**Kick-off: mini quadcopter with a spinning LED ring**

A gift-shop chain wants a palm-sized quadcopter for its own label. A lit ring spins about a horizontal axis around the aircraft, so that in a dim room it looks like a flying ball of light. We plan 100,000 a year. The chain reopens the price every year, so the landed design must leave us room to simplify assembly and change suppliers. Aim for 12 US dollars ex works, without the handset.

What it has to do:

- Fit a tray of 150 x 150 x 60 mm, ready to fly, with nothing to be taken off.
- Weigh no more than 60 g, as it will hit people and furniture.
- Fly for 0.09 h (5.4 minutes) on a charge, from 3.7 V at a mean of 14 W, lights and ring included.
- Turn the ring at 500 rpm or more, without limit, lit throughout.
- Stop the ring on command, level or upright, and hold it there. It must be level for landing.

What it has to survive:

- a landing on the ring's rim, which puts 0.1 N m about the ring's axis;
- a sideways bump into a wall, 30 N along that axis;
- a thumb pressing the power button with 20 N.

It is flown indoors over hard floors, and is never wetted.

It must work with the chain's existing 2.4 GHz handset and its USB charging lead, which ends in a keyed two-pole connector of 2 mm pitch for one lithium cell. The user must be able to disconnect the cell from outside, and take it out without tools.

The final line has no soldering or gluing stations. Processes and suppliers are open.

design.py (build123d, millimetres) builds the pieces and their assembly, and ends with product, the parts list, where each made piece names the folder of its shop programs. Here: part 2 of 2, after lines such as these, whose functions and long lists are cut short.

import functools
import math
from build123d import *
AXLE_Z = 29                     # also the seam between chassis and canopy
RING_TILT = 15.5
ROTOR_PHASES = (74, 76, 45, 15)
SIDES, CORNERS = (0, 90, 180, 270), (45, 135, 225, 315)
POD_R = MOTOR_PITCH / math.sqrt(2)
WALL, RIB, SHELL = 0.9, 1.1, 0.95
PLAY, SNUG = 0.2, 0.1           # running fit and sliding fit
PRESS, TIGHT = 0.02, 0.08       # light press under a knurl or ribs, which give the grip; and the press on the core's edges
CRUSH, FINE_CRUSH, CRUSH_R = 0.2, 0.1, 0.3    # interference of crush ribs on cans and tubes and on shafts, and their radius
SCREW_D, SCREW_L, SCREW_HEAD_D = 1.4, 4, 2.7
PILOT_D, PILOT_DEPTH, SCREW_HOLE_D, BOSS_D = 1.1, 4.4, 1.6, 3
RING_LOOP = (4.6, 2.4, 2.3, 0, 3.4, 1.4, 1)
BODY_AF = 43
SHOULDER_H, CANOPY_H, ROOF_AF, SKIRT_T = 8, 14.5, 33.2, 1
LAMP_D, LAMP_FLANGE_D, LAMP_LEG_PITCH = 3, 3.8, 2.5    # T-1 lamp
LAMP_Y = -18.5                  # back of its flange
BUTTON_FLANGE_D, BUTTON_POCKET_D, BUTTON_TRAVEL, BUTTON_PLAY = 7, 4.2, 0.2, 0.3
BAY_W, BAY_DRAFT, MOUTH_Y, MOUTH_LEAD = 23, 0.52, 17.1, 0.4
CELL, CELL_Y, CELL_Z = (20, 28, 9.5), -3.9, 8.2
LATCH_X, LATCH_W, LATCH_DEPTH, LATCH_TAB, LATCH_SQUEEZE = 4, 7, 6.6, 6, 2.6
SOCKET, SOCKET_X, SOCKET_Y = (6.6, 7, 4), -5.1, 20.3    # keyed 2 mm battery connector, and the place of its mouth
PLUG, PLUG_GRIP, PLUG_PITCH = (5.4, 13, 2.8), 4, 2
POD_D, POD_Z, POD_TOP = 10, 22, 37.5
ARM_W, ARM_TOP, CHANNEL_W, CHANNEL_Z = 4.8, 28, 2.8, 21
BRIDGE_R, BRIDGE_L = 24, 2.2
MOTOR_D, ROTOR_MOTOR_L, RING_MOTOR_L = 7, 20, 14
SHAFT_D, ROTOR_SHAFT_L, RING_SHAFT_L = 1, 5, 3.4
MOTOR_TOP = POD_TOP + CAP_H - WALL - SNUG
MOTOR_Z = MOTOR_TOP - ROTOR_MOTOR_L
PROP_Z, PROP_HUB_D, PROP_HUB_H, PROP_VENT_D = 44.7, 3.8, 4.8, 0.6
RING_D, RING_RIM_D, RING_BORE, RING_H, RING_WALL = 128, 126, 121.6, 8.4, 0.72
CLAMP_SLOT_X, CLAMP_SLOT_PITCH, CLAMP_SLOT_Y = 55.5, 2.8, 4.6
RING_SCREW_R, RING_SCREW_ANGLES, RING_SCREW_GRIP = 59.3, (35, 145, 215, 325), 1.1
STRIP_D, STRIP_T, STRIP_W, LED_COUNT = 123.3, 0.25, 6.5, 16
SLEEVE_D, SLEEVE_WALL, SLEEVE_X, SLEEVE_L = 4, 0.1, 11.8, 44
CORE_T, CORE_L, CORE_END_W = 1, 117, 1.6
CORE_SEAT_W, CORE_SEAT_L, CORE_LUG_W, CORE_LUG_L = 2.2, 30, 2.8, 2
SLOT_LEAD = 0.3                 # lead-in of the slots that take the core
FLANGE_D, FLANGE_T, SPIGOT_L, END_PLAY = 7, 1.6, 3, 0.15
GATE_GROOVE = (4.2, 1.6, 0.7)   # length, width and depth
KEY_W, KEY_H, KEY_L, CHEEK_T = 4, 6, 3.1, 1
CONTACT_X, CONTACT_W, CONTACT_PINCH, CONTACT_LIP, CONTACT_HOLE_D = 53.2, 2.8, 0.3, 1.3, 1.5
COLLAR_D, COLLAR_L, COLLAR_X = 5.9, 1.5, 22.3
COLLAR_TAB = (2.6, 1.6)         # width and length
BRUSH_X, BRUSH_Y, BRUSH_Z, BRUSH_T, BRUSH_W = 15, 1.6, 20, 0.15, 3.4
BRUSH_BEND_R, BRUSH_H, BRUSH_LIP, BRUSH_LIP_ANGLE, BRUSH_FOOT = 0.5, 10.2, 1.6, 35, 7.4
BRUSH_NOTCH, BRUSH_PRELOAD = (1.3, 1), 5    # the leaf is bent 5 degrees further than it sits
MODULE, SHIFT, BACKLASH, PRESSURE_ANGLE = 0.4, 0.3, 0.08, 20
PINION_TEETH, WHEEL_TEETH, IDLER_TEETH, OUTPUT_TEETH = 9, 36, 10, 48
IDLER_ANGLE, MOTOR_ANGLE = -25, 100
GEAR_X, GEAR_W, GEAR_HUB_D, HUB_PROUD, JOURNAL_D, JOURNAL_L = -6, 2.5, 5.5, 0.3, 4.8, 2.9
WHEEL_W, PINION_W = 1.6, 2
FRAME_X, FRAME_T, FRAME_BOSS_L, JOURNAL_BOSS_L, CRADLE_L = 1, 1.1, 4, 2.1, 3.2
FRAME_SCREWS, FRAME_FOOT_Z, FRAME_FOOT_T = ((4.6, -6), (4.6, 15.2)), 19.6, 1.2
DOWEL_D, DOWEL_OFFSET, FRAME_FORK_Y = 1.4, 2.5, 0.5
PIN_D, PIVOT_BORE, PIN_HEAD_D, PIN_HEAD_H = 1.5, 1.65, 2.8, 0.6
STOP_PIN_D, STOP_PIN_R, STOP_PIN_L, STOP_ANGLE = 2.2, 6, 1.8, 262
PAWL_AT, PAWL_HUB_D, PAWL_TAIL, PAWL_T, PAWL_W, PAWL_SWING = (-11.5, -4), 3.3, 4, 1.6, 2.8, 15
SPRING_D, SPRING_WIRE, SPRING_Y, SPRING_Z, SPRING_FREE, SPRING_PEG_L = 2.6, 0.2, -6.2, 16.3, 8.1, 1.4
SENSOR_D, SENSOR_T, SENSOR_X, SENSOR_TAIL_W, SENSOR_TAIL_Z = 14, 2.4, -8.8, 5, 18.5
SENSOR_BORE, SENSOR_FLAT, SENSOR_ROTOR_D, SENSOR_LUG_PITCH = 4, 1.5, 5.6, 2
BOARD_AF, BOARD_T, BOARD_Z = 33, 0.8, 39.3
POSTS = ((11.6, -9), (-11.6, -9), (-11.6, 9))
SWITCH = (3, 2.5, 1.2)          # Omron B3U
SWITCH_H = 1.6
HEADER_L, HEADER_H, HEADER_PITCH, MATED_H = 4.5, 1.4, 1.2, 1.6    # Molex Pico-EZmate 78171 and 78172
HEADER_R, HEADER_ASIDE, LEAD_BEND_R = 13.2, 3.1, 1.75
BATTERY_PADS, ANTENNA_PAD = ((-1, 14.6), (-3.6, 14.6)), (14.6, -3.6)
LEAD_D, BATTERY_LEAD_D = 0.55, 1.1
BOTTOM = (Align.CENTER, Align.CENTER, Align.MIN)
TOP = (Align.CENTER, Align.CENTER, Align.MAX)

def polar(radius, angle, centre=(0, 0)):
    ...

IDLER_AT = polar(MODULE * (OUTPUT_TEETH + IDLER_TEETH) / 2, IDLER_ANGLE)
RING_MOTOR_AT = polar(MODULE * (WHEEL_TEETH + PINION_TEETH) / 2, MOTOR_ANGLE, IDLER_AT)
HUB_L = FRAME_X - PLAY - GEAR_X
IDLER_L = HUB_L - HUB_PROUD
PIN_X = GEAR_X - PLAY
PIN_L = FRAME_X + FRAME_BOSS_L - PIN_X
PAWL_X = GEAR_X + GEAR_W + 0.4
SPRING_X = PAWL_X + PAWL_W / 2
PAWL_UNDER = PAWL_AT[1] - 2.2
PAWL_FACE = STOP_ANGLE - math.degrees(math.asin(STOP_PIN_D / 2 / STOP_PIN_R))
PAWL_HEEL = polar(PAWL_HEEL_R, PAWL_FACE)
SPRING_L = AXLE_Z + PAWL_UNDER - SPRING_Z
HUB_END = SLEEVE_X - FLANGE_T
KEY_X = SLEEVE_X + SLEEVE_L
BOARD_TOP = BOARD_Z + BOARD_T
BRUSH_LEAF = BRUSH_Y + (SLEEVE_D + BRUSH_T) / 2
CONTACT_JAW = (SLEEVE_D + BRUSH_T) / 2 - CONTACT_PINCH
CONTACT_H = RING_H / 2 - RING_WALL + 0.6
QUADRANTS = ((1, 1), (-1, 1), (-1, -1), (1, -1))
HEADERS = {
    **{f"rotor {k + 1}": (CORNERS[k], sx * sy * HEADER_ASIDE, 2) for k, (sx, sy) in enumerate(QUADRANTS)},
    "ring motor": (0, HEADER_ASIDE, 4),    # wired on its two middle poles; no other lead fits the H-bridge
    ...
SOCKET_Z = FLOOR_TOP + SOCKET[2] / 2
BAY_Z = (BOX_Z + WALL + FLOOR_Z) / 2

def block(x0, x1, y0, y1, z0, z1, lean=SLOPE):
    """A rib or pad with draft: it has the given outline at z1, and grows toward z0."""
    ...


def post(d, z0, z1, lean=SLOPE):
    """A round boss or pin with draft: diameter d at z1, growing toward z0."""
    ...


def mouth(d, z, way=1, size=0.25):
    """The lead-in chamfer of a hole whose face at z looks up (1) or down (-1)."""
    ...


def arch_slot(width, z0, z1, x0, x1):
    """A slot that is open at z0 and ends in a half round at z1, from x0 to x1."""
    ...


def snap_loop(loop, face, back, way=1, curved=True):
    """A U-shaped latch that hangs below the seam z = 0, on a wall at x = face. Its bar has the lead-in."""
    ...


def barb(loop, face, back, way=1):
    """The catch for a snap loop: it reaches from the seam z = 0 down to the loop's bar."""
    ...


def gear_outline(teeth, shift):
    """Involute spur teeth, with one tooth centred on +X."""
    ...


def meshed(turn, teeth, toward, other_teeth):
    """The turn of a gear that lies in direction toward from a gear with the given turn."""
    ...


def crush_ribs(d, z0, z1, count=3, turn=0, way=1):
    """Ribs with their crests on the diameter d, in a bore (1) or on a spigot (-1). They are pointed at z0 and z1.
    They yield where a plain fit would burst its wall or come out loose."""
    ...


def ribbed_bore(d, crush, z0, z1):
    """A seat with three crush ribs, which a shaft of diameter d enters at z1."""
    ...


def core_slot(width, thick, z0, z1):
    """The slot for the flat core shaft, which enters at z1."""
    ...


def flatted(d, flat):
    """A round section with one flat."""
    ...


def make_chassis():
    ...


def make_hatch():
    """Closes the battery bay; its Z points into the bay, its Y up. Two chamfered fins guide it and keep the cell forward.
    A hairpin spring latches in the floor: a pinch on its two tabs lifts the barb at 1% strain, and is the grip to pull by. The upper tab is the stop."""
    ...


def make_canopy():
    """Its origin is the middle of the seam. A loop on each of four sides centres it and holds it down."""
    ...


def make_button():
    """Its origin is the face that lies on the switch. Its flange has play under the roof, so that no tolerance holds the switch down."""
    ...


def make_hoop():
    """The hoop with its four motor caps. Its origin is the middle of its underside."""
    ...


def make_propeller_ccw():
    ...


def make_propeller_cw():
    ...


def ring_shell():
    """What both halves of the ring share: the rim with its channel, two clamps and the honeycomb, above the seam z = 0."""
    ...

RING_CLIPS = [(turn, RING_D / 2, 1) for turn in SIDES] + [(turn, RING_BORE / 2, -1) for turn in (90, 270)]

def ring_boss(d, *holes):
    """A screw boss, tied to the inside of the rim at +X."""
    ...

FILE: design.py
def make_upper_ring():
    with BuildPart() as half:
        add(ring_shell())
        add([Rot(0, 0, turn) * snap_loop(RING_LOOP, face, 0.65, way) for turn, face, way in RING_CLIPS])
        with Locations(*[Rot(0, 0, turn) for turn in RING_SCREW_ANGLES]):
            add(ring_boss(BOSS_D - 0.2, post(PILOT_D, 0, RING_H / 2 - RING_WALL), mouth(PILOT_D + 0.1, 0, -1, 0.15)))
    return half.part


def make_lower_ring():
    """Built like the upper half, seam down; it is turned over in the product."""
    with BuildPart() as half:
        add(ring_shell())
        add([Rot(0, 0, turn) * Rot(180, 0, 0) * barb(RING_LOOP, face, 0.6, way) for turn, face, way in RING_CLIPS])
        with Locations(*[Rot(0, 0, turn) for turn in RING_SCREW_ANGLES]):
            add(ring_boss(SCREW_HEAD_D + 0.2 + 2 * RING_WALL, post(SCREW_HEAD_D + 0.15, RING_H / 2, RING_SCREW_GRIP), post(SCREW_HOLE_D, 0, RING_H / 2, 0)))
    return half.part


# ---------------------------------------------------------------- axle

def make_core_shaft():
    """A flat steel bar along Y, which keys the ring to the output gear in one plane. The gear passes over its narrow end, is tight on the seat only, and stops on two lugs.
    Plugs and caps keep it from touching the sleeves."""
    end, seat, lug = CORE_L / 2, CORE_SEAT_L / 2, GEAR_X + GEAR_W
    taper = [(CORE_END_W / 2 - 0.3, end), (CORE_END_W / 2, end - 0.8), (CORE_END_W / 2, seat + 1.5), (CORE_SEAT_W / 2, seat)]
    edge = [*taper, (CORE_SEAT_W / 2, lug + CORE_LUG_L + 1), (CORE_LUG_W / 2, lug + CORE_LUG_L), (CORE_LUG_W / 2, lug), (CORE_SEAT_W / 2, lug), *[(x, -y) for x, y in taper[::-1]]]
    with BuildPart() as core:
        with BuildSketch():
            Polygon(*edge, *[(-x, y) for x, y in edge[::-1]], align=None)
        extrude(amount=CORE_T / 2, both=True)
    return core.part


def make_sleeve():
    with BuildPart() as sleeve:
        with BuildSketch():
            Circle(SLEEVE_D / 2)
            Circle(SLEEVE_D / 2 - SLEEVE_WALL, mode=Mode.SUBTRACT)
        extrude(amount=SLEEVE_L)
    return sleeve.part


def spigot():
    """The ribbed end that is pressed into a sleeve, from z = 0 up."""
    bore = SLEEVE_D - 2 * SLEEVE_WALL
    with BuildPart() as end:
        Cylinder((bore + PRESS) / 2, SPIGOT_L, align=BOTTOM)
        chamfer(end.edges().sort_by(Axis.Z)[-1], 0.3)
        add(crush_ribs(bore + CRUSH, -1, SPIGOT_L - 0.4, 6, 30, way=-1))
    return end.part


def make_sleeve_plug():
    """Centres a sleeve's inner end on the core. Its flange butts on the gear's hub, with a groove over the gear's gate, and on the left runs in the thrust saddle."""
    with BuildPart() as plug:
        Cylinder(FLANGE_D / 2, FLANGE_T, align=TOP)
        chamfer(plug.edges().filter_by(GeomType.CIRCLE), 0.2)
        add(spigot())
        long, wide, deep = GATE_GROOVE
        add(block(-wide / 2, wide / 2, -long / 2, long / 2, -FLANGE_T, deep - FLANGE_T, 0.1), mode=Mode.SUBTRACT)
        # Slot for the core, with its funnel
        width, thick = CORE_SEAT_W + SNUG / 2, CORE_T + SNUG / 2
        add(core_slot(width, thick, SPIGOT_L, deep - FLANGE_T), mode=Mode.SUBTRACT)
        add(block(-(width + SLOT_LEAD) / 2, (width + SLOT_LEAD) / 2, -(thick + SLOT_LEAD) / 2, (thick + SLOT_LEAD) / 2, -FLANGE_T, deep - FLANGE_T, 0.2), mode=Mode.SUBTRACT)
    return plug.part


def make_axle_cap():
    """Pressed on the core's end until it stops on the sleeve. Its oblong key fits the ring only when that is square with the stop pins."""
    with BuildPart() as cap:
        Box(KEY_W, KEY_H, KEY_L, align=TOP)
        chamfer(cap.edges().group_by(Axis.Y)[0] + cap.edges().group_by(Axis.Y)[-1], 0.4)
        add(spigot())
        add(core_slot(CORE_END_W - TIGHT, CORE_T, -KEY_L, SPIGOT_L), mode=Mode.SUBTRACT)
    return cap.part


def make_ring_contact():
    """A clip that pinches a sleeve inside the clamp. The strip's lead is soldered in its hole beforehand, away from all plastic. Its origin is under its back."""
    mid, knee = BRUSH_T / 2, (CONTACT_JAW, CONTACT_H)
    half = [(CONTACT_JAW, mid), knee, polar(CONTACT_LIP, 90 - BRUSH_LIP_ANGLE, knee)]
    with BuildPart() as contact:
        with BuildSketch(Plane.YZ):
            with BuildLine():
                FilletPolyline(*[(-y, z) for y, z in half[::-1]], *half, radius=BRUSH_BEND_R + mid)
            trace(line_width=BRUSH_T)
        extrude(amount=CONTACT_W / 2, both=True)
        Cylinder(CONTACT_HOLE_D / 2, 2 * BRUSH_T, mode=Mode.SUBTRACT)
    return contact.part


def make_collar():
    """The plain bearing of a sleeve, trapped between chassis and canopy. Its tab reaches in over the chassis's shoulder, keeps it from spinning, and carries the gate."""
    wide, long = COLLAR_TAB
    with BuildPart() as collar:
        Cylinder(COLLAR_D / 2, COLLAR_L)
        Hole((SLEEVE_D + PLAY) / 2)
        chamfer(collar.edges().filter_by(GeomType.CIRCLE), 0.2)
        with BuildSketch():
            Circle(COLLAR_D / 2 - 0.02)
            Circle((SLEEVE_D + PLAY) / 2 + 0.02, mode=Mode.SUBTRACT)
            Rectangle(wide, COLLAR_D, align=(Align.CENTER, Align.MIN), mode=Mode.INTERSECT)
        extrude(amount=-COLLAR_L / 2 - long)
    return collar.part


def make_brush():
    """A leaf that presses on its sleeve. Its origin is under the screw; the foot's forked end keeps it from turning, and takes the lead."""
    leaf, mid = BRUSH_LEAF, BRUSH_T / 2
    with BuildPart() as brush:
        with BuildSketch(Plane.YZ):
            with BuildLine():
                FilletPolyline((leaf - BRUSH_FOOT, mid), (leaf, mid), (leaf, BRUSH_H), polar(BRUSH_LIP, 90 - BRUSH_LIP_ANGLE, (leaf, BRUSH_H)), radius=BRUSH_BEND_R + mid)
            trace(line_width=BRUSH_T)
        extrude(amount=BRUSH_W / 2, both=True)
        Cylinder(SCREW_HOLE_D / 2, 2 * BRUSH_T, mode=Mode.SUBTRACT)
        with Locations((0, leaf - BRUSH_FOOT)):
            Box(BRUSH_NOTCH[0], 2 * BRUSH_NOTCH[1], 4 * BRUSH_T, mode=Mode.SUBTRACT)
    return brush.part


# ---------------------------------------------------------------- ring drive, all built along Z, which is the product's X

def make_output_gear():
    """Its origin is the teeth's outer face. One stop pin parks the ring level, the other upright. The hub spaces the two sleeve plugs, and its flat turns the sensor."""
    rim, shoulder, start, end = MODULE * OUTPUT_TEETH / 2 - 1.5, HUB_L - 0.3, -HUB_END - GEAR_X, HUB_END - GEAR_X
    with BuildPart() as gear:
        extrude(gear_outline(OUTPUT_TEETH, -SHIFT), amount=GEAR_W)
        add(post(2 * rim - 0.1, 0, GEAR_W - WALL, 0.03), mode=Mode.SUBTRACT)
        add(post(GEAR_HUB_D, GEAR_W, -HUB_PROUD))
        add(post(GEAR_HUB_D, GEAR_W, shoulder))
        add(extrude(flatted(SENSOR_BORE - SNUG / 2, SENSOR_FLAT - 0.02), amount=start, mode=Mode.PRIVATE))
        chamfer(gear.edges().group_by(Axis.Z)[0], 0.15)
        with BuildSketch(Plane.XZ):
            Polygon((0, shoulder), (JOURNAL_D / 2, shoulder), (JOURNAL_D / 2, shoulder + JOURNAL_L), (JOURNAL_D / 2 - 0.07, end), (0, end), align=None)
        revolve(axis=Axis.Z)
        with Locations((0, 0, GEAR_W)):
            with Locations(polar(STOP_PIN_R, STOP_ANGLE), polar(STOP_PIN_R, STOP_ANGLE + 90)):
                Cylinder(STOP_PIN_D / 2, STOP_PIN_L, align=BOTTOM)
            with PolarLocations(5.2, 4, STOP_ANGLE + 45):
                Cylinder(1.6, GEAR_W, align=TOP, mode=Mode.SUBTRACT)
        add([core_slot(CORE_SEAT_W - TIGHT, CORE_T, start, GEAR_W), post(CORE_LUG_W + 0.25, end, GEAR_W, 0.009)], mode=Mode.SUBTRACT)
    return gear.part


def make_idler_gear():
    """A pinion and a wheel in one; its origin is the pinion's end. Only the middle of its back runs on the frame."""
    with BuildPart() as gear:
        with BuildSketch(Plane.XY.offset(IDLER_L)):
            add(gear_outline(WHEEL_TEETH, -SHIFT))
        extrude(amount=-WHEEL_W)
        add(post(MODULE * WHEEL_TEETH - 3.1, 0, IDLER_L - WALL, 0.03), mode=Mode.SUBTRACT)
        extrude(gear_outline(IDLER_TEETH, SHIFT), amount=IDLER_L)
        add(post(PIVOT_BORE, IDLER_L, 0, 0), mode=Mode.SUBTRACT)
        add(mouth(PIVOT_BORE, 0, -1, 0.15), mode=Mode.SUBTRACT)
    return gear.part


def make_motor_pinion():
    """Pressed over the knurl of the motor's shaft."""
    with BuildPart() as pinion:
        extrude(gear_outline(PINION_TEETH, SHIFT), amount=PINION_W)
        Hole((SHAFT_D - PRESS) / 2)
        add(mouth(SHAFT_D, PINION_W, size=0.15), mode=Mode.SUBTRACT)
    return pinion.part


def make_pawl():
    """Stop pins that run forward press it down and pass. In reverse a pin meets its end, and its tail bears on the frame.
    The end face runs down past the point where the pin's force aims at the pivot, so that neither play nor load lifts the pawl over the pin."""
    here = lambda y, z: (y - PAWL_AT[0], z - PAWL_AT[1])
    tip, heel, seat = here(*polar(STOP_PIN_R - 0.7, PAWL_FACE)), here(*PAWL_HEEL), here(SPRING_Y + SPRING_D / 2 + 0.3, PAWL_UNDER)
    with BuildPart() as pawl:
        with BuildSketch(Plane.XY.offset(PAWL_X - GEAR_X)):
            Polygon((-PAWL_TAIL, -PAWL_T / 2), (0, -PAWL_T / 2), (2.5, seat[1]), seat, heel, tip, (0, PAWL_T / 2), (-PAWL_TAIL, PAWL_T / 2 - 0.4), align=None)
        extrude(amount=PAWL_W)
        add(post(PAWL_HUB_D, SPRING_X - GEAR_X, 0))
        add(post(PAWL_HUB_D, SPRING_X - GEAR_X, HUB_L))
        with Locations(Pos(*here(SPRING_Y, PAWL_UNDER), SPRING_X - GEAR_X) * Rot(90, 0, 0)):
            add(post(1.3, 0, SPRING_PEG_L, 0.15))
        add(post(PIVOT_BORE, HUB_L, 0, 0), mode=Mode.SUBTRACT)
        add(mouth(PIVOT_BORE, 0, -1, 0.15), mode=Mode.SUBTRACT)
    return pawl.part


def make_pivot_pin():
    """Knurled where the frame grips it. Its origin is under the head."""
    with BuildPart() as pin:
        Cylinder(PIN_D / 2, PIN_L, align=BOTTOM)
        chamfer(pin.edges().sort_by(Axis.Z)[-1], 0.3, 0.15)
        Cylinder(PIN_HEAD_D / 2, PIN_HEAD_H, align=TOP)
        fillet(pin.edges().sort_by(Axis.Z)[0], 0.25)
    return pin.part


def make_pawl_spring():
    with BuildPart() as spring:
        Cylinder(SPRING_D / 2, SPRING_L, align=BOTTOM)
        Hole(SPRING_D / 2 - SPRING_WIRE)
    return spring.part


def peg_window(z0, z1):
    """The opening in the gear frame's plate behind the spring's peg."""
    seat = SPRING_Z - AXLE_Z
    return block(SPRING_Y - 1, SPRING_Y + 1, seat, seat + SPRING_PEG_L + 0.3, z0, z1, 0)


def make_gear_frame():
    """Carries motor, idler, pawl and spring, and centres them on the output gear's journal. Its origin is on the axle."""
    foot, front, rear = FRAME_FOOT_Z - AXLE_Z, PAWL_AT[0] - PAWL_TAIL - 0.2, FRAME_SCREWS[1][1] + 2.2
    stop, top, (motor_y, motor_z) = PAWL_AT[1] - PAWL_T / 2, BOARD_Z - AXLE_Z - PLAY, RING_MOTOR_AT
    seat, heel = SPRING_Z - AXLE_Z, (PAWL_HEEL[0] - PAWL_AT[0], PAWL_HEEL[1] - PAWL_AT[1])
    dip_y, dip_z = polar(math.hypot(*heel), math.degrees(math.atan2(heel[1], heel[0])) - PAWL_SWING, PAWL_AT)
    with BuildPart() as frame:
        with BuildSketch():
            Polygon((front, stop - 2.1), (SPRING_Y - 2.4, foot - 0.2), (SPRING_Y - 2, seat - RIB), (SPRING_Y + 2, seat - RIB),
                    (dip_y + 1.8, foot - 0.2), (rear, foot - 0.2), (rear, foot + 2), (motor_y + 4, motor_z), (motor_y + 1.2, top),
                    (motor_y - 1.2, top), (-1.5, 2.9), (PAWL_AT[0] - 1, PAWL_AT[1] + 2), (front, stop + 0.5), align=None)
            with Locations((3.6, -6)):
                SlotOverall(8, 3.6, mode=Mode.SUBTRACT)
        extrude(amount=FRAME_T)
        add(post(JOURNAL_D + PLAY + 2 * RIB, 0, JOURNAL_BOSS_L))
        with Locations(RING_MOTOR_AT):
            add(post(MOTOR_D + SNUG + 2 * RIB, 0, FRAME_T + CRADLE_L))
        with Locations(IDLER_AT, PAWL_AT):
            add(post(PIN_D + 2 * RIB, 0, FRAME_BOSS_L + WALL))
        with Locations(IDLER_AT):
            add(post(PAWL_HUB_D, 0, -HUB_PROUD))
        # Rib that carries the pawl's load back to the journal
        with Locations(Rot(0, 0, math.degrees(math.atan2(PAWL_AT[1], PAWL_AT[0])))):
            add(block(JOURNAL_D / 2 + 0.6, math.hypot(*PAWL_AT) - 1.2, -RIB, RIB, 0.5, JOURNAL_BOSS_L))
        # Shelf and peg for the spring
        add(block(SPRING_Y - 1.5, SPRING_Y + 1.5, seat - RIB + 0.1, seat, 0, SPRING_X - FRAME_X - SPRING_D / 2 - 0.1, 0))
        with Locations(Pos(SPRING_Y, seat, SPRING_X - FRAME_X) * Rot(-90, 0, 0)):
            add(post(1.3, 0, SPRING_PEG_L, 0.15))
        add(peg_window(0, FRAME_T), mode=Mode.SUBTRACT)
        # Faces that stop the pawl's nose and its tail
        add(block(dip_y - 0.5, dip_y + 0.7, dip_z - 1, dip_z - 0.04, 0, PAWL_X - FRAME_X))
        add(block(front + 0.06, PAWL_AT[0] - PAWL_HUB_D / 2 - 0.5, stop - 1.85, stop - 0.04, 0, PAWL_X - FRAME_X))
        # Forked feet; the rear one also takes the chassis's dowel
        for (x, y), past in zip(FRAME_SCREWS, (1.5, DOWEL_OFFSET + 0.7)):
            add(block(y - 1.95, y + 1.95, foot + 0.03, foot + FRAME_FOOT_T - 0.03, 0, x - FRAME_X + past))
            with Locations(Pos(y, foot) * Rot(0, 0, 90)):
                add(arch_slot(SCREW_HOLE_D, x + past, x - FRAME_X - SCREW_HOLE_D / 2, -1, FRAME_FOOT_T + 1), mode=Mode.SUBTRACT)
        # Bores; the pins stop on the floors of theirs, which leaves idler and pawl their end play
        Hole((JOURNAL_D + PLAY) / 2)
        add(mouth(JOURNAL_D + PLAY, 0, -1, 0.15), mode=Mode.SUBTRACT)
        for at, face in ((IDLER_AT, -HUB_PROUD), (PAWL_AT, 0)):
            with Locations(at):
                add([post(PIN_D - PRESS, face, FRAME_BOSS_L, 0), mouth(PIN_D, face, -1)], mode=Mode.SUBTRACT)
        with Locations(RING_MOTOR_AT):
            add(post(MOTOR_D - 2, FRAME_T, 0, 0.1), mode=Mode.SUBTRACT)
            add(ribbed_bore(MOTOR_D, CRUSH, FRAME_T, FRAME_T + CRADLE_L), mode=Mode.SUBTRACT)
    return frame.part


# ---------------------------------------------------------------- electrics

def make_flight_board():
    with BuildPart() as board:
        with BuildSketch():
            RegularPolygon(BOARD_AF / 2, 8, major_radius=False, rotation=22.5)
            with Locations(*POSTS):
                Circle(SCREW_HOLE_D / 2, mode=Mode.SUBTRACT)
        extrude(amount=BOARD_T)
    return board.part


def motor_can(length):
    """A coreless motor. Its origin is the front face, and its shaft points to +Z."""
    with BuildPart() as can:
        Cylinder(MOTOR_D / 2, length, align=TOP)
        chamfer(can.edges().filter_by(GeomType.CIRCLE), 0.2)
        Cylinder(1.2, 0.6, align=BOTTOM)
        with Locations((0, 0, 0.6)):
            Cylinder(SHAFT_D / 2 + 0.03, length - 2, align=TOP, mode=Mode.SUBTRACT)
    return can.part


def motor_shaft(length, proud):
    with BuildPart() as shaft:
        with Locations((0, 0, proud)):
            Cylinder(SHAFT_D / 2, proud + length - 2.7, align=TOP)
        chamfer(shaft.edges().sort_by(Axis.Z)[-1], 0.1)
    return shaft.part


def make_rotor_motor():
    return motor_can(ROTOR_MOTOR_L)


def make_rotor_shaft():
    return motor_shaft(ROTOR_MOTOR_L, ROTOR_SHAFT_L)


def make_ring_motor():
    return motor_can(RING_MOTOR_L)


def make_ring_motor_shaft():
    return motor_shaft(RING_MOTOR_L, RING_SHAFT_L)


def make_sensor_case():
    """An endless potentiometer, with a tail that keeps it from turning and three lugs."""
    with BuildPart() as case:
        with BuildSketch():
            Circle(SENSOR_D / 2)
            Rectangle(SENSOR_TAIL_W, AXLE_Z - SENSOR_TAIL_Z, align=(Align.CENTER, Align.MAX))
            Circle((SENSOR_ROTOR_D + SNUG) / 2, mode=Mode.SUBTRACT)
        extrude(amount=SENSOR_T)
        with Locations((0, SENSOR_D / 2 - 1.6)):
            with GridLocations(SENSOR_LUG_PITCH, 0, 3, 1):
                Box(0.9, 0.3, 1, align=TOP)
    return case.part


def make_sensor_rotor():
    with BuildPart() as rotor:
        with BuildSketch():
            Circle(SENSOR_ROTOR_D / 2)
            add(flatted(SENSOR_BORE, SENSOR_FLAT), mode=Mode.SUBTRACT)
        extrude(amount=SENSOR_T)
    return rotor.part


def make_light_strip():
    with BuildPart() as strip:
        with BuildSketch():
            Circle(STRIP_D / 2 + STRIP_T)
            Circle(STRIP_D / 2, mode=Mode.SUBTRACT)
        extrude(amount=STRIP_W / 2, both=True)
        with PolarLocations(STRIP_D / 2 + STRIP_T + 0.3, LED_COUNT, 180 / LED_COUNT):
            Box(0.8, 2, 2)
    return strip.part


def make_lamp():
    with BuildPart() as lamp:
        Cylinder(LAMP_D / 2, 5.16, align=BOTTOM)
        fillet(lamp.edges().sort_by(Axis.Z)[-1], LAMP_D / 2 - 0.01)
        Cylinder(LAMP_FLANGE_D / 2, 1, align=BOTTOM)
        with GridLocations(LAMP_LEG_PITCH, 0, 2, 1):
            Box(0.5, 0.5, 4, align=TOP)
    return lamp.part


def make_switch_case():
    with BuildPart() as case:
        Box(*SWITCH, align=BOTTOM)
        with Locations((0, 0, SWITCH[2])):
            Hole(0.78, 0.4 + BUTTON_TRAVEL)
    return case.part


def make_switch_plunger():
    with BuildPart() as plunger:
        with Locations((0, 0, SWITCH_H)):
            Cylinder(0.75, SWITCH_H - SWITCH[2] + 0.4, align=TOP)
    return plunger.part


def make_cell():
    """A square-ended pouch in a black wrap, with a tape to draw it out by."""
    with BuildPart() as cell:
        Box(*CELL)
        fillet(cell.edges().filter_by(Axis.Y), 2)
        with Locations((LATCH_X, CELL[1] / 2, CELL[2] / 2 - 1)):
            Box(LATCH_W, LATCH_DEPTH, 0.2, align=(Align.CENTER, Align.MIN, Align.CENTER))
    return cell.part


def plug_section(grow):
    """Two chamfered corners key the battery plug."""
    with BuildSketch() as section:
        Rectangle(PLUG[0] + grow, PLUG[2])
        chamfer(section.vertices().group_by(Axis.Y)[0], 0.8)
    return section.sketch


def make_battery_socket():
    """Its origin is its mouth, which looks along +Z."""
    with BuildPart() as socket:
        Box(SOCKET[0], SOCKET[2], SOCKET[1], align=TOP)
        extrude(plug_section(0), amount=-PLUG_GRIP, mode=Mode.SUBTRACT)
    return socket.part


def make_battery_plug():
    """It stands 8 mm out of the body, and ends in a ridge for the fingers."""
    with BuildPart() as plug:
        with BuildSketch(Plane.XY.offset(-PLUG_GRIP)):
            add(plug_section(SNUG / 2))
        extrude(amount=PLUG[1])
        chamfer(plug.edges().group_by(Axis.Z)[0], 0.3)
        with Locations((0, 0, PLUG[1] - PLUG_GRIP)):
            Box(SOCKET[0], SOCKET[2], 1.2, align=TOP)
    return plug.part


def plug_plan(poles, grow):
    """The outline of a lead's plug, whose wires leave toward +X. An ear on each side keys it and takes their pull."""
    wide = HEADER_PITCH * poles + 0.4 + grow
    with BuildSketch() as plan:
        with Locations((HEADER_L / 2, 0)):
            Rectangle(HEADER_L - 0.5, wide, align=(Align.MAX, Align.CENTER))
        with Locations((0.8, 0)):
            Rectangle(1, wide + 0.6)
    return plan.sketch


def header(poles):
    """A socket on the board, which its plug enters from above."""
    with BuildPart() as socket:
        Box(HEADER_L, HEADER_PITCH * poles + 1.8, HEADER_H, align=BOTTOM)
        with BuildSketch(Plane.XY.offset(0.3)):
            add(plug_plan(poles, 0))
        extrude(amount=HEADER_H, mode=Mode.SUBTRACT)
    return socket.part


def header_plug(poles):
    with BuildPart() as plug:
        with BuildSketch(Plane.XY.offset(0.3)):
            add(plug_plan(poles, SNUG / 2))
        extrude(amount=MATED_H - 0.3)
    return plug.part


def make_lead_socket():
    return header(2)


def make_lead_plug():
    return header_plug(2)


def make_ring_motor_socket():
    return header(4)


def make_ring_motor_plug():
    return header_plug(4)


def make_sensor_socket():
    return header(3)


def make_sensor_plug():
    return header_plug(3)


def make_screw():
    """TAPPING 1.4x4."""
    with BuildPart() as screw:
        with BuildSketch(Plane.XZ):
            Polygon((0, -SCREW_L), (0.15, -SCREW_L), (SCREW_D / 2, 1.12 - SCREW_L), (SCREW_D / 2, 0), (SCREW_HEAD_D / 2, 0), (SCREW_HEAD_D / 2, 0.67), (0.95, 1.16), (0, 1.16), align=None)
        revolve(axis=Axis.Z)
        with Locations((0, 0, 1.16)):
            with PolarLocations(0, 2, 0, 180):
                Box(1.5, 0.35, 0.6, align=TOP, mode=Mode.SUBTRACT)
    return screw.part


# ---------------------------------------------------------------- places

def along_x(x, at=(0, 0), turn=0):
    """The place of a drive piece: its Z lies along the product's X, at (y, z) from the axle."""
    return Pos(x, at[0], AXLE_Z + at[1]) * Location(Plane.YZ) * Rot(0, 0, turn)


PODS = [polar(POD_R, turn) for turn in CORNERS]
RING = Pos(0, 0, AXLE_Z) * Rot(RING_TILT, 0, 0)
HALF_TURN = Rot(0, 0, 180)
IDLER_TURN = meshed(RING_TILT, OUTPUT_TEETH, IDLER_ANGLE, IDLER_TEETH)
PINION_TURN = meshed(IDLER_TURN, WHEEL_TEETH, MOTOR_ANGLE, PINION_TEETH)
AXLE_ENDS = [RING * side * Location(Plane.YZ) for side in (Location(), HALF_TURN)]
HEADER_PLACES = {name: Rot(0, 0, edge) * Pos(HEADER_R, aside, BOARD_TOP) for name, (edge, aside, poles) in HEADERS.items()}
CONNECTOR = Pos(SOCKET_X, SOCKET_Y, SOCKET_Z) * Rot(-90, 0, 0)
UP, DOWN, RIGHT, LEFT, REAR, FRONT = (0, 0, 1), (0, 0, -1), (1, 0, 0), (-1, 0, 0), (0, 1, 0), (0, -1, 0)


def lead(colour, *way, d=LEAD_D, body="frame", place=Location()):
    """A wire through (point, direction) pairs."""
    turned = Location((0, 0, 0), place.orientation)
    return {"d": d, "finish": f"{colour} plastic", "through": [[body, list((place * Pos(at)).position), list((turned * Pos(to)).position.normalized())] for at, to in way]}

def plugged(name, pole):
    """The end of a lead: up past the board's edge, and over into its plug."""
    edge, aside, poles = HEADERS[name]
    across, high, inward = (pole - (poles - 1) / 2) * HEADER_PITCH, MATED_H / 2 + 0.1, (*polar(-1, edge), 0)
    at = lambda out, z: tuple((HEADER_PLACES[name] * Pos(HEADER_L / 2 + out, across, z)).position)
    return (at(LEAD_BEND_R, high - LEAD_BEND_R), UP), (at(0, high), inward)


def leads():
    """All wiring."""
    wires = []
    for k, (sx, sy) in enumerate(QUADRANTS):
        inward = (-sx, -sy, 0)
        for n, colour in enumerate(("red", "blue") if sx != sy else ("white", "black")):
            on_arm = lambda r, z: (*polar((n - 0.5) * 0.8, CORNERS[k] + 90, polar(r, CORNERS[k])), z)
            wires.append(lead(colour, (on_arm(POD_R - 0.6, MOTOR_Z), DOWN), (on_arm(POD_R - 2.3, CHANNEL_Z + 0.3), inward), (on_arm(BRIDGE_R, ARM_TOP - 2.4), (-sx, -sy, 0.6)),
                              (on_arm(BODY_AF / 2 - 2.3, AXLE_Z + 0.5), (-sx, 0, 3)), *plugged(f"rotor {k + 1}", n)))
    rear, plug_end, loop_r = CELL_Y + CELL[1] / 2, SOCKET_Y + PLUG[1] - PLUG_GRIP, 3.1 * BATTERY_LEAD_D
    motor_back, motor_y, motor_z = FRAME_X + FRAME_T + RING_MOTOR_L, RING_MOTOR_AT[0], AXLE_Z + RING_MOTOR_AT[1]
    for n, colour in enumerate(("red", "black")):
        side = 1 - 2 * n
        pole, low, leg = SOCKET_X + side * PLUG_PITCH / 2, SOCKET_Z - 2 * loop_r, -side * LAMP_LEG_PITCH / 2
        wires += [
            # From the cell through the hatch's notch to the plug, in a loop that lets the plug come out
            lead(colour, ((pole, rear, low), REAR), ((pole, plug_end, low), REAR), ((pole, plug_end + loop_r, low + loop_r), UP), ((pole, plug_end, SOCKET_Z), FRONT), d=BATTERY_LEAD_D),
            # The socket hangs on the board by a bowed pigtail, and is seated while the board is held aside, on edge
            lead(colour, ((pole, SOCKET_Y - SOCKET[1] + 1.5, SOCKET_Z + SOCKET[2] / 2), UP), ((pole - 3, 17, AXLE_Z - 2), UP), ((pole + 0.5, 17, AXLE_Z + 4.5), (1, 0, 0.6)),
                 ((*BATTERY_PADS[n], BOARD_Z), UP), d=BATTERY_LEAD_D),
            lead(colour, ((leg, LAMP_Y + 4, AXLE_Z), REAR), ((leg, LAMP_Y + 6, AXLE_Z + 2), UP), *plugged("lamp", n)),
            lead(colour, ((motor_back, motor_y - 1.5 - side * 0.6, motor_z), RIGHT), ((motor_back + 2.2, motor_y - 3 - side * 0.6, motor_z + 2.2), (0, -1, 1.5)), *plugged("ring motor", n + 1)),
            lead(colour, ((CONTACT_X, SLEEVE_D / 2, -1.2), REAR), ((CLAMP_SLOT_X, CLAMP_SLOT_Y, -0.4), RIGHT), ((RING_BORE / 2 - 1, CLAMP_SLOT_Y, 0), RIGHT), ((STRIP_D / 2 - 0.2, CLAMP_SLOT_Y, 0), RIGHT),
                 body="ring", place=RING * Rot(0, 0, 180 * n)),
        ]
    # The right brush's lead runs round the rear wall, behind the gears
    foot_x, foot_y, foot_z, run = BRUSH_X + 1.2, BRUSH_Y + 2.8, BRUSH_Z + BRUSH_T, BODY_AF / 2 - SKIRT_T - 0.7
    wires.append(lead("red", ((foot_x, foot_y, foot_z), UP), ((run - 0.9, 8, AXLE_Z - 4.5), REAR), ((*polar(run, 45), AXLE_Z - 4.5), (-1, 1, 0)), ((5, run, AXLE_Z), (-1, 0, 0.6)), ((-5, run, AXLE_Z + 5), LEFT),
                      ((*polar(run, 135), AXLE_Z + 5), (-1, -1, 0)), ((1.2 - run, 6.4, AXLE_Z + 5.6), (0, -1, 0.5)), *plugged("brushes", 0)))
    wires.append(lead("black", ((-foot_x, foot_y, foot_z), UP), ((-foot_x - 1.6, foot_y - 0.6, AXLE_Z), UP), *plugged("brushes", 1)))
    for n, colour in enumerate(("red", "yellow", "black")):
        y, z = (1 - n) * SENSOR_LUG_PITCH, AXLE_Z + SENSOR_D / 2 - 1.6
        wires.append(lead(colour, ((SENSOR_X - 1, y, z), LEFT), ((SENSOR_X - 5, y * 0.7 - 2, z - 0.4), (-1, -0.4, 0)), *plugged("sensor", n)))
    wires.append(lead("grey", ((-4, -19.4, AXLE_Z + 6), RIGHT), ((7, -19, AXLE_Z + 6), (1, 0.2, 0)), ((16, -10, AXLE_Z + 6), (0.3, 1, 0)), ((*ANTENNA_PAD, BOARD_Z), UP)))
    return wires


if __name__ == "__main__":
    screw, plug, sleeve, collar, brush, pin = make_screw(), make_sleeve_plug(), make_sleeve(), make_collar(), make_brush(), make_pivot_pin()
    motor, shaft, ccw, cw = make_rotor_motor(), make_rotor_shaft(), make_propeller_ccw(), make_propeller_cw()
    cap, contact, lead_socket, lead_plug = make_axle_cap(), make_ring_contact(), make_lead_socket(), make_lead_plug()
    TWO_POLE = [HEADER_PLACES[name] for name, (edge, aside, poles) in HEADERS.items() if poles == 2]
    assembly = Compound(children=[
        Location() * make_chassis(),  # Chassis-1
        Pos(0, 0, AXLE_Z) * make_canopy(),  # Canopy-1
        Pos(0, 0, BOARD_TOP + SWITCH_H) * make_button(),  # Button-1
        Pos(0, 0, POD_TOP) * make_hoop(),  # Hoop-1
        Pos(0, MOUTH_Y, BAY_Z) * Rot(90, 0, 0) * make_hatch(),  # Hatch-1
        *[Pos(*at, MOTOR_TOP) * motor for at in PODS],  # Rotor motor
        *[Pos(*at, MOTOR_TOP) * shaft for at in PODS],  # Rotor shaft
        *[Pos(*PODS[k], PROP_Z) * Rot(0, 0, ROTOR_PHASES[k]) * ccw for k in (0, 2)],  # Propeller CCW
        *[Pos(*PODS[k], PROP_Z) * Rot(0, 0, ROTOR_PHASES[k]) * cw for k in (1, 3)],  # Propeller CW
        RING * make_upper_ring(),  # Upper ring-1
        RING * Rot(180, 0, 0) * make_lower_ring(),  # Lower ring-1
        RING * make_light_strip(),  # Light strip-1
        RING * Rot(0, 0, -90) * make_core_shaft(),  # Core shaft-1
        *[end * Pos(0, 0, SLEEVE_X) * sleeve for end in AXLE_ENDS],  # Sleeve
        *[end * Pos(0, 0, SLEEVE_X) * plug for end in AXLE_ENDS],  # Sleeve plug
        *[end * Pos(0, 0, KEY_X) * Rot(180, 0, 0) * cap for end in AXLE_ENDS],  # Axle cap
        *[RING * Pos(side * CONTACT_X, 0, RING_WALL - RING_H / 2) * contact for side in (1, -1)],  # Ring contact
        *[side * along_x(COLLAR_X) * collar for side in (Location(), HALF_TURN)],  # Collar
        *[Pos(side * BRUSH_X, BRUSH_Y, BRUSH_Z) * HALF_TURN * brush for side in (1, -1)],  # Brush
        along_x(FRAME_X) * make_gear_frame(),  # Gear frame-1
        along_x(GEAR_X, turn=RING_TILT) * make_output_gear(),  # Output gear-1
        along_x(GEAR_X, IDLER_AT, IDLER_TURN) * make_idler_gear(),  # Idler gear-1
        along_x(FRAME_X - 0.3 - PINION_W, RING_MOTOR_AT, PINION_TURN) * make_motor_pinion(),  # Motor pinion-1
        along_x(FRAME_X + FRAME_T, RING_MOTOR_AT) * Rot(180, 0, 0) * make_ring_motor(),  # Ring motor-1
        along_x(FRAME_X + FRAME_T, RING_MOTOR_AT) * Rot(180, 0, 0) * make_ring_motor_shaft(),  # Ring motor shaft-1
        along_x(GEAR_X, PAWL_AT) * make_pawl(),  # Pawl-1
        *[along_x(PIN_X, at) * pin for at in (IDLER_AT, PAWL_AT)],  # Pivot pin
        Pos(SPRING_X, SPRING_Y, SPRING_Z) * make_pawl_spring(),  # Pawl spring-1
        along_x(SENSOR_X) * make_sensor_case(),  # Sensor case-1
        along_x(SENSOR_X, turn=RING_TILT) * make_sensor_rotor(),  # Sensor rotor-1
        Pos(0, 0, BOARD_Z) * make_flight_board(),  # Flight board-1
        Pos(0, 0, BOARD_TOP) * make_switch_case(),  # Switch case-1
        Pos(0, 0, BOARD_TOP) * make_switch_plunger(),  # Switch plunger-1
        Pos(0, LAMP_Y, AXLE_Z) * Rot(90, 0, 0) * make_lamp(),  # Lamp-1
        *[place * lead_socket for place in TWO_POLE],  # Lead socket
        *[place * lead_plug for place in TWO_POLE],  # Lead plug
        HEADER_PLACES["ring motor"] * make_ring_motor_socket(),  # Ring motor socket-1
        HEADER_PLACES["ring motor"] * make_ring_motor_plug(),  # Ring motor plug-1
        HEADER_PLACES["sensor"] * make_sensor_socket(),  # Sensor socket-1
        HEADER_PLACES["sensor"] * make_sensor_plug(),  # Sensor plug-1
        Pos(0, CELL_Y, CELL_Z) * make_cell(),  # Cell-1
        CONNECTOR * make_battery_socket(),  # Battery socket-1
        CONNECTOR * make_battery_plug(),  # Battery plug-1
        *[Pos(side * BRUSH_X, BRUSH_Y, BRUSH_Z + BRUSH_T) * screw for side in (1, -1)],  # Screw
        *[Pos(*at, FRAME_FOOT_Z + FRAME_FOOT_T) * screw for at in FRAME_SCREWS],  # Screw
        *[Pos(*at, BOARD_TOP) * screw for at in POSTS],  # Screw
        *[RING * Rot(180, 0, 0) * Pos(*polar(RING_SCREW_R, turn), RING_SCREW_GRIP) * screw for turn in RING_SCREW_ANGLES],  # Screw
    ])

    ABS_WHITE, ABS_BLACK = dict(material="ABS", finish="white plastic"), dict(material="ABS", finish="black plastic")
    ACETAL = dict(material="acetal (POM)", finish="white plastic")
    ROTOR_MOTOR = "coreless motor 0720, 3.7 V 1.5 A, 50000 rpm free, stall 3 mN m, 1 mm shaft"
    RING_MOTOR = "coreless motor 0714, 3.7 V 0.1 A, 18000 rpm free, stall 0.45 mN m, 1 mm knurled shaft"
    SENSOR, TACT = "endless rotary potentiometer 10k, hollow 4 mm bore with a flat, 1 million turns", "tactile switch B3U-1000P, 12 V 50 mA"
    ROTORS = [("rear right", "Propeller CCW-1", 1), ("rear left", "Propeller CW-1", -1), ("front left", "Propeller CCW-2", 1), ("front right", "Propeller CW-2", -1)]
    copies = lambda name, *numbers: [f"{name}-{k}" for k in numbers]
    SOCKETS, PLUGS = ([*copies(f"Lead {part}", *range(1, len(TWO_POLE) + 1)), f"Ring motor {part}-1", f"Sensor {part}-1"] for part in ("socket", "plug"))
    RING_UP = [0, *polar(1, 90 + RING_TILT)]
    RING_DOWN = [-v for v in RING_UP]

    product = {
        "name": "Mini quadcopter with a rotating LED ring",
        "yearly": 100000,
        "pieces": {
            "Chassis": {"folder": "chassis", **ABS_BLACK},
            "Canopy": {"folder": "canopy", **ABS_WHITE},
            "Button": {"folder": "button", **ABS_WHITE},
            "Hoop": {"folder": "hoop", **ABS_WHITE},
            "Hatch": {"folder": "hatch", **ABS_BLACK},
            "Propeller CCW": {"folder": "propeller_ccw", "material": "PA6", "finish": "black plastic"},
            "Propeller CW": {"folder": "propeller_cw", "material": "PA6", "finish": "black plastic"},
            "Upper ring": {"folder": "upper_ring", "material": "PP", "finish": "white plastic"},
            "Lower ring": {"folder": "lower_ring", "material": "PP", "finish": "white plastic"},
            "Core shaft": {"folder": "core_shaft", "material": "stainless spring steel 301", "finish": "stainless steel"},
            "Sleeve": {"folder": "sleeve", "material": "stainless steel 304", "finish": "nickel"},
            "Sleeve plug": {"folder": "sleeve_plug", **ACETAL},
            "Axle cap": {"folder": "axle_cap", "material": "PA6", "finish": "ivory plastic"},
            "Ring contact": {"folder": "ring_contact", "material": "phosphor bronze", "finish": "bronze", "flexible": True},
            "Collar": {"folder": "collar", **ACETAL},
            "Brush": {"folder": "brush", "material": "phosphor bronze", "finish": "bronze", "flexible": True},
            "Gear frame": {"folder": "gear_frame", "material": "PA6", "finish": "black plastic"},
            "Output gear": {"folder": "output_gear", **ACETAL},
            "Idler gear": {"folder": "idler_gear", "material": "PA6", "finish": "ivory plastic"},
            "Motor pinion": {"folder": "motor_pinion", **ACETAL},
            "Pawl": {"folder": "pawl", "material": "PA6", "finish": "ivory plastic"},
            "Pivot pin": {"folder": "pivot_pin", "material": "stainless steel 304", "finish": "stainless steel"},
            "Pawl spring": {"folder": "pawl_spring", "material": "stainless steel 304", "finish": "stainless steel"},
            "Flight board": {"folder": "flight_board", "material": "FR4", "finish": "green plastic"},
            "Rotor motor": {"bought": ROTOR_MOTOR, "material": "steel", "finish": "nickel", "grams": 2.9},
            "Rotor shaft": {"bought": ROTOR_MOTOR, "material": "steel", "finish": "steel", "grams": 0.13},
            "Ring motor": {"bought": RING_MOTOR, "material": "steel", "finish": "nickel", "grams": 2},
            "Ring motor shaft": {"bought": RING_MOTOR, "material": "steel", "finish": "steel", "grams": 0.09},
            "Sensor case": {"bought": SENSOR, "material": "PBT-GF30", "finish": "dark grey plastic", "grams": 0.35},
            "Sensor rotor": {"bought": SENSOR, "material": "acetal (POM)", "finish": "white plastic", "grams": 0.05},
            "Switch case": {"bought": TACT, "material": "PBT-GF30", "finish": "steel", "grams": 0.02},
            "Switch plunger": {"bought": TACT, "material": "PBT-GF30", "finish": "black plastic", "grams": 0.005},
            "Light strip": {"bought": "flexible LED strip 6.5 mm, 16 colour-cycling LEDs, 3.7 V 0.3 A", "material": "PET", "finish": "white plastic", "grams": 0.8, "flexible": True},
            "Lamp": {"bought": "LED 3", "finish": "clear"},
            "Cell": {"bought": "LiPo pouch cell 952028, 3.7 V 350 mAh 25C, 50C burst, with protection board and thermistor", "material": "aluminium", "finish": "black plastic", "grams": 8.5},
            "Battery socket": {"bought": "battery socket of the BT2.0 kind, keyed, 2 poles, 9 A, 15 A burst", "material": "PA6", "finish": "white plastic", "grams": 0.25},
            "Battery plug": {"bought": "battery plug of the BT2.0 kind, keyed, 2 poles, 9 A, 15 A burst", "material": "PA6", "finish": "white plastic", "grams": 0.3},
            "Lead socket": {"bought": "Pico-EZmate 78171 board socket, keyed, 2 poles, 2.5 A", "material": "PA6", "finish": "ivory plastic", "grams": 0.025},
            "Lead plug": {"bought": "Pico-EZmate 78172 plug, keyed, 2 poles, 2.5 A", "material": "PA6", "finish": "black plastic", "grams": 0.025},
            "Ring motor socket": {"bought": "Pico-EZmate 78171 board socket, keyed, 4 poles, 2 A", "material": "PA6", "finish": "ivory plastic", "grams": 0.045},
            "Ring motor plug": {"bought": "Pico-EZmate 78172 plug, keyed, 4 poles, 2 A", "material": "PA6", "finish": "black plastic", "grams": 0.045},
            "Sensor socket": {"bought": "Pico-EZmate 78171 board socket, keyed, 3 poles, 2 A", "material": "PA6", "finish": "ivory plastic", "grams": 0.035},
            "Sensor plug": {"bought": "Pico-EZmate 78172 plug, keyed, 3 poles, 2 A", "material": "PA6", "finish": "black plastic", "grams": 0.035},
            "Screw": {"bought": "TAPPING 1.4x4"},
        },
        "bodies": {
            "frame": ["Chassis-1"],
            **{f"{name} rotor": [f"Rotor shaft-{k + 1}", prop] for k, (name, prop, hand) in enumerate(ROTORS)},
            "ring": ["Upper ring-1", "Lower ring-1", "Light strip-1", "Core shaft-1", "Output gear-1", "Sensor rotor-1",
                     *copies("Sleeve", 1, 2), *copies("Sleeve plug", 1, 2), *copies("Axle cap", 1, 2), *copies("Ring contact", 1, 2), *copies("Screw", 8, 9, 10, 11)],
            "idler": ["Idler gear-1"],
            "pinion": ["Motor pinion-1", "Ring motor shaft-1"],
            "pawl": ["Pawl-1"],
            "button": ["Button-1", "Switch plunger-1"],    # the button only lies on the plunger, and lifts off it by its play
        },
        "joins": [
            ["Canopy-1", "Chassis-1", "snap"], ["Hoop-1", "Chassis-1", "snap"], ["Hatch-1", "Chassis-1", "snap"], ["Upper ring-1", "Lower ring-1", "snap"],
            *[[f"Rotor motor-{k + 1}", "Chassis-1", "press"] for k in range(4)],
            *[[prop, f"Rotor shaft-{k + 1}", "press"] for k, (name, prop, hand) in enumerate(ROTORS)],
            ["Ring motor-1", "Gear frame-1", "press"], ["Motor pinion-1", "Ring motor shaft-1", "press"],
            *[[name, "Gear frame-1", "press"] for name in copies("Pivot pin", 1, 2)],
            *[[name, "Core shaft-1", "press"] for name in ["Output gear-1", *copies("Axle cap", 1, 2)]],
            *[[f"{name}-{k}", f"Sleeve-{k}", "press"] for k in (1, 2) for name in ("Sleeve plug", "Axle cap")],
            *[[name, "Flight board-1", "solder"] for name in ["Switch case-1", *SOCKETS]],
            ["Battery socket-1", "Chassis-1", "press"],
            # Plugs hold by the friction of their contacts
            *[[name, socket, "press"] for name, socket in zip(["Battery plug-1", *PLUGS], ["Battery socket-1", *SOCKETS])],
        ],
        "joints": [
            # Each rotor is driven one way only
            *[{"name": f"{name} rotor", "type": "hinge", "on": "frame", "moves": f"{name} rotor", "at": [*PODS[k], MOTOR_TOP], "axis": [0, 0, hand]}
              for k, (name, prop, hand) in enumerate(ROTORS)],
            # The ring is endless forward only: in reverse the pawl stops it level or upright
            {"name": "ring", "type": "hinge", "on": "frame", "moves": "ring", "at": [0, 0, AXLE_Z], "axis": RIGHT},
            {"name": "idler", "type": "hinge", "on": "frame", "moves": "idler", "at": [GEAR_X, IDLER_AT[0], AXLE_Z + IDLER_AT[1]], "axis": RIGHT},
            {"name": "pinion", "type": "hinge", "on": "frame", "moves": "pinion", "at": [FRAME_X, RING_MOTOR_AT[0], AXLE_Z + RING_MOTOR_AT[1]], "axis": RIGHT},
            {"name": "pawl", "type": "hinge", "on": "frame", "moves": "pawl", "at": [GEAR_X, PAWL_AT[0], AXLE_Z + PAWL_AT[1]], "axis": RIGHT, "range": [-PAWL_SWING, 0]},
            {"name": "button", "type": "slide", "on": "frame", "moves": "button", "at": [0, 0, BOARD_TOP], "axis": DOWN, "range": [-BUTTON_PLAY, BUTTON_TRAVEL],
             "holds_by": ["Switch plunger-1", "Switch case-1"]},
        ],
        "stops": [
            *[{"joint": "pawl", "at": at, "between": ["Pawl-1", "Gear frame-1"]} for at in (0, -PAWL_SWING)],
            {"joint": "button", "at": -BUTTON_PLAY, "between": ["Button-1", "Canopy-1"]},
            {"joint": "button", "at": BUTTON_TRAVEL, "between": ["Switch plunger-1", "Switch case-1"]},
        ],
        "couples": [
            {"follows": "idler", "drive": "ring", "ratio": -OUTPUT_TEETH / IDLER_TEETH, "between": ["Idler gear-1", "Output gear-1"]},
            {"follows": "pinion", "drive": "idler", "ratio": -WHEEL_TEETH / PINION_TEETH, "between": ["Motor pinion-1", "Idler gear-1"]},
        ],
        "followers": [{"joint": "pawl", "between": ["Pawl-1", "Output gear-1"], "toward": 1}],
        "springs": [{"copy": "Pawl spring-1", "from": ["frame", [SPRING_X, SPRING_Y, SPRING_Z]], "to": ["pawl", [SPRING_X, SPRING_Y, SPRING_Z + SPRING_L]]}],
        "drives": [
            # On a half-charged cell under load, a propeller holds its motor to about 30000 rpm, 0.9 mN m and 1.3 A, and lifts about 19 g; on a full one 23 g.
            *[{"joint": f"{name} rotor", "by": [f"Rotor motor-{k + 1}", f"Rotor shaft-{k + 1}"], "rated": 0.0009, "peak": 0.003, "speed": 50000 * 6}
              for k, (name, prop, hand) in enumerate(ROTORS)],
            # The ring motor drives through 19.2 to 1 at 80%. Air, brushes, pawl and potentiometer take about 1.7 mN m.
            {"joint": "ring", "by": ["Ring motor-1", "Ring motor shaft-1"], "rated": 0.002, "peak": 0.0069, "speed": 650 * 6},
        ],
        "balances": True,
        # Rails: +BATT from the cell, 3.7 V, through plug, socket and two 1.1 mm leads to J1; +3V0 from U5, 3 V, 30 mA.
        # +BATT gives 3.8 A mean and 7.8 A at the limits below (cell 8.75 A, plug 9 A). All motors stalled at once would draw 13 A through the supply's own 0.1 ohm,
        # for the millisecond until U1 throttles them (cell 17 A, plug 15 A in a burst).
        # Rotor motors 1 to 4: +BATT, switched by Q1 to Q4, two leads along each arm to J2 to J5. U1 reads each one's shunt, R15 to R18,
        # through an amplifier, U6 to U9 (1 V per A), holds it to 1.8 A, and stops all four when one stays at that limit for 0.3 s.
        # Ring motor: H-bridge Q6 to Q9 (0.1 A, 0.23 A stalled), two leads to J6, the only four-pole socket. Every two-pole socket has +BATT on pole 1.
        # Ring strip: +BATT on J8, right brush, sleeve and contact; back by the left contact, sleeve and brush to J8, fuse F1 and Q5 (0.3 A). The lamp on J9 shares Q5.
        # Gyro and accelerometer U3, barometer U4 and radio U2 (antenna on J10) are on the board.
        # Stop: the button wakes and stops U1; a resistor on every gate then holds all five drives off, and the board draws about 15 uA.
        # The plug, outside the body, breaks the supply, and goes into the USB charging lead with the cell left in its bay.
        "cables": leads(),
        # Every part comes with its leads and plug on; the board with its antenna and battery socket, the strip with its two contacts. Nothing is soldered in the craft.
        "order": [
            {"put": ["Chassis-1"]},
            {"put": copies("Brush", 1, 2), "from": UP, "travel": 30},
            {"put": copies("Screw", 1, 2), "from": UP, "travel": 30},
            {"group": "ring motor", "steps": [
                {"put": ["Ring motor-1", "Ring motor shaft-1"]},
                {"put": ["Motor pinion-1"], "from": LEFT, "travel": 6}]},
            {"group": "shaft", "steps": [
                {"put": ["Core shaft-1"]},
                {"put": ["Output gear-1"], "from": LEFT, "travel": 66}]},
            {"group": "right sleeve", "steps": [
                {"put": ["Sleeve-1"]},
                {"put": ["Sleeve plug-1"], "from": LEFT, "travel": 6}]},
            {"group": "left sleeve", "steps": [
                {"put": ["Sleeve-2"]},
                {"put": ["Sleeve plug-2"], "from": RIGHT, "travel": 6}]},
            {"group": "drive", "steps": [
                {"put": ["Gear frame-1"]},
                {"put": ["@ring motor"], "from": RIGHT, "travel": 14},
                {"put": ["Pawl spring-1"], "from": UP, "travel": 12},
                {"put": ["Pawl-1"], "from": UP, "travel": 10},
                {"put": ["Idler gear-1"], "from": LEFT, "travel": 12},
                {"put": copies("Pivot pin", 1, 2), "from": LEFT, "travel": 14},
                {"put": ["@shaft"], "from": LEFT, "travel": 70},
                {"put": ["Sensor case-1", "Sensor rotor-1"], "from": LEFT, "travel": 56},
                {"put": ["@right sleeve"], "from": RIGHT, "travel": 52},
                {"put": ["@left sleeve"], "from": LEFT, "travel": 52}]},
            {"put": ["@drive"], "from": UP, "travel": 30},
            {"put": copies("Screw", 3, 4), "from": UP, "travel": 30},
            {"put": ["Collar-1"], "from": RIGHT, "travel": 40},
            {"put": ["Collar-2"], "from": LEFT, "travel": 40},
            {"put": ["Axle cap-1"], "from": RIGHT, "travel": 8},
            {"put": ["Axle cap-2"], "from": LEFT, "travel": 8},
            {"put": ["Lamp-1"], "from": UP, "travel": 15},
            *[{"put": [f"Rotor motor-{k}", f"Rotor shaft-{k}"], "from": UP, "travel": 20} for k in (1, 2, 3, 4)],
            {"group": "board", "steps": [
                {"put": ["Flight board-1"]},
                {"put": ["Switch case-1", "Switch plunger-1"], "from": UP, "travel": 5},
                {"put": SOCKETS, "from": UP, "travel": 5}]},
            {"put": ["Battery socket-1"], "from": UP, "travel": 20},
            {"put": ["@board"], "from": UP, "travel": 15},
            {"put": copies("Screw", 5, 6, 7), "from": UP, "travel": 15},
            {"put": PLUGS, "from": UP, "travel": 5},
            {"put": ["Button-1"], "from": UP, "travel": 10},    # its pocket stands over the switch
            {"put": ["Canopy-1"], "from": UP, "travel": 25},
            {"put": ["Hoop-1"], "from": UP, "travel": 16},
            {"group": "lit half", "steps": [
                {"put": ["Lower ring-1"]},
                {"put": ["Light strip-1", *copies("Ring contact", 1, 2)], "from": RING_UP, "travel": 10}]},
            {"put": ["@lit half"], "from": RING_DOWN, "travel": 45},
            {"put": ["Upper ring-1"], "from": RING_UP, "travel": 35},
            {"put": copies("Screw", 8, 9, 10, 11), "from": RING_DOWN, "travel": 10},
            {"put": [prop for name, prop, hand in ROTORS], "from": UP, "travel": 8},
            {"put": ["Cell-1"], "from": REAR, "travel": 40},
            {"put": ["Hatch-1"], "from": REAR, "travel": 12},
            {"put": ["Battery plug-1"], "from": REAR, "travel": 8},
        ],
        "show": [
            {"move": {"button": BUTTON_TRAVEL}, "seconds": 0.3},
            {"move": {"button": 0}, "light": True, "seconds": 0.3},
            {"move": {f"{name} rotor": 1080 for name, prop, hand in ROTORS}, "seconds": 1.2, "steady": True},
            {"move": {"ring": 720, **{f"{name} rotor": 6480 for name, prop, hand in ROTORS}}, "seconds": 3.6, "steady": True},
            {"move": {"ring": 720 - RING_TILT, **{f"{name} rotor": 7200 for name, prop, hand in ROTORS}}, "seconds": 0.8},
        ],
        "spec": {"size": [130, None, None], "grams": 49, "volts": 3.7, "watts": 14, "run_hours": 0.09,
                 "loads": [{"joint": "ring", "newton_metres": 0.1},    # estimated: a landing on the rim, at three times the weight
                           {"on": "Axle cap-1", "newtons": 30, "way": LEFT},    # estimated: a bump on a wall at 1 m/s
                           {"on": "Button-1", "newtons": 20, "way": DOWN}]},
    }
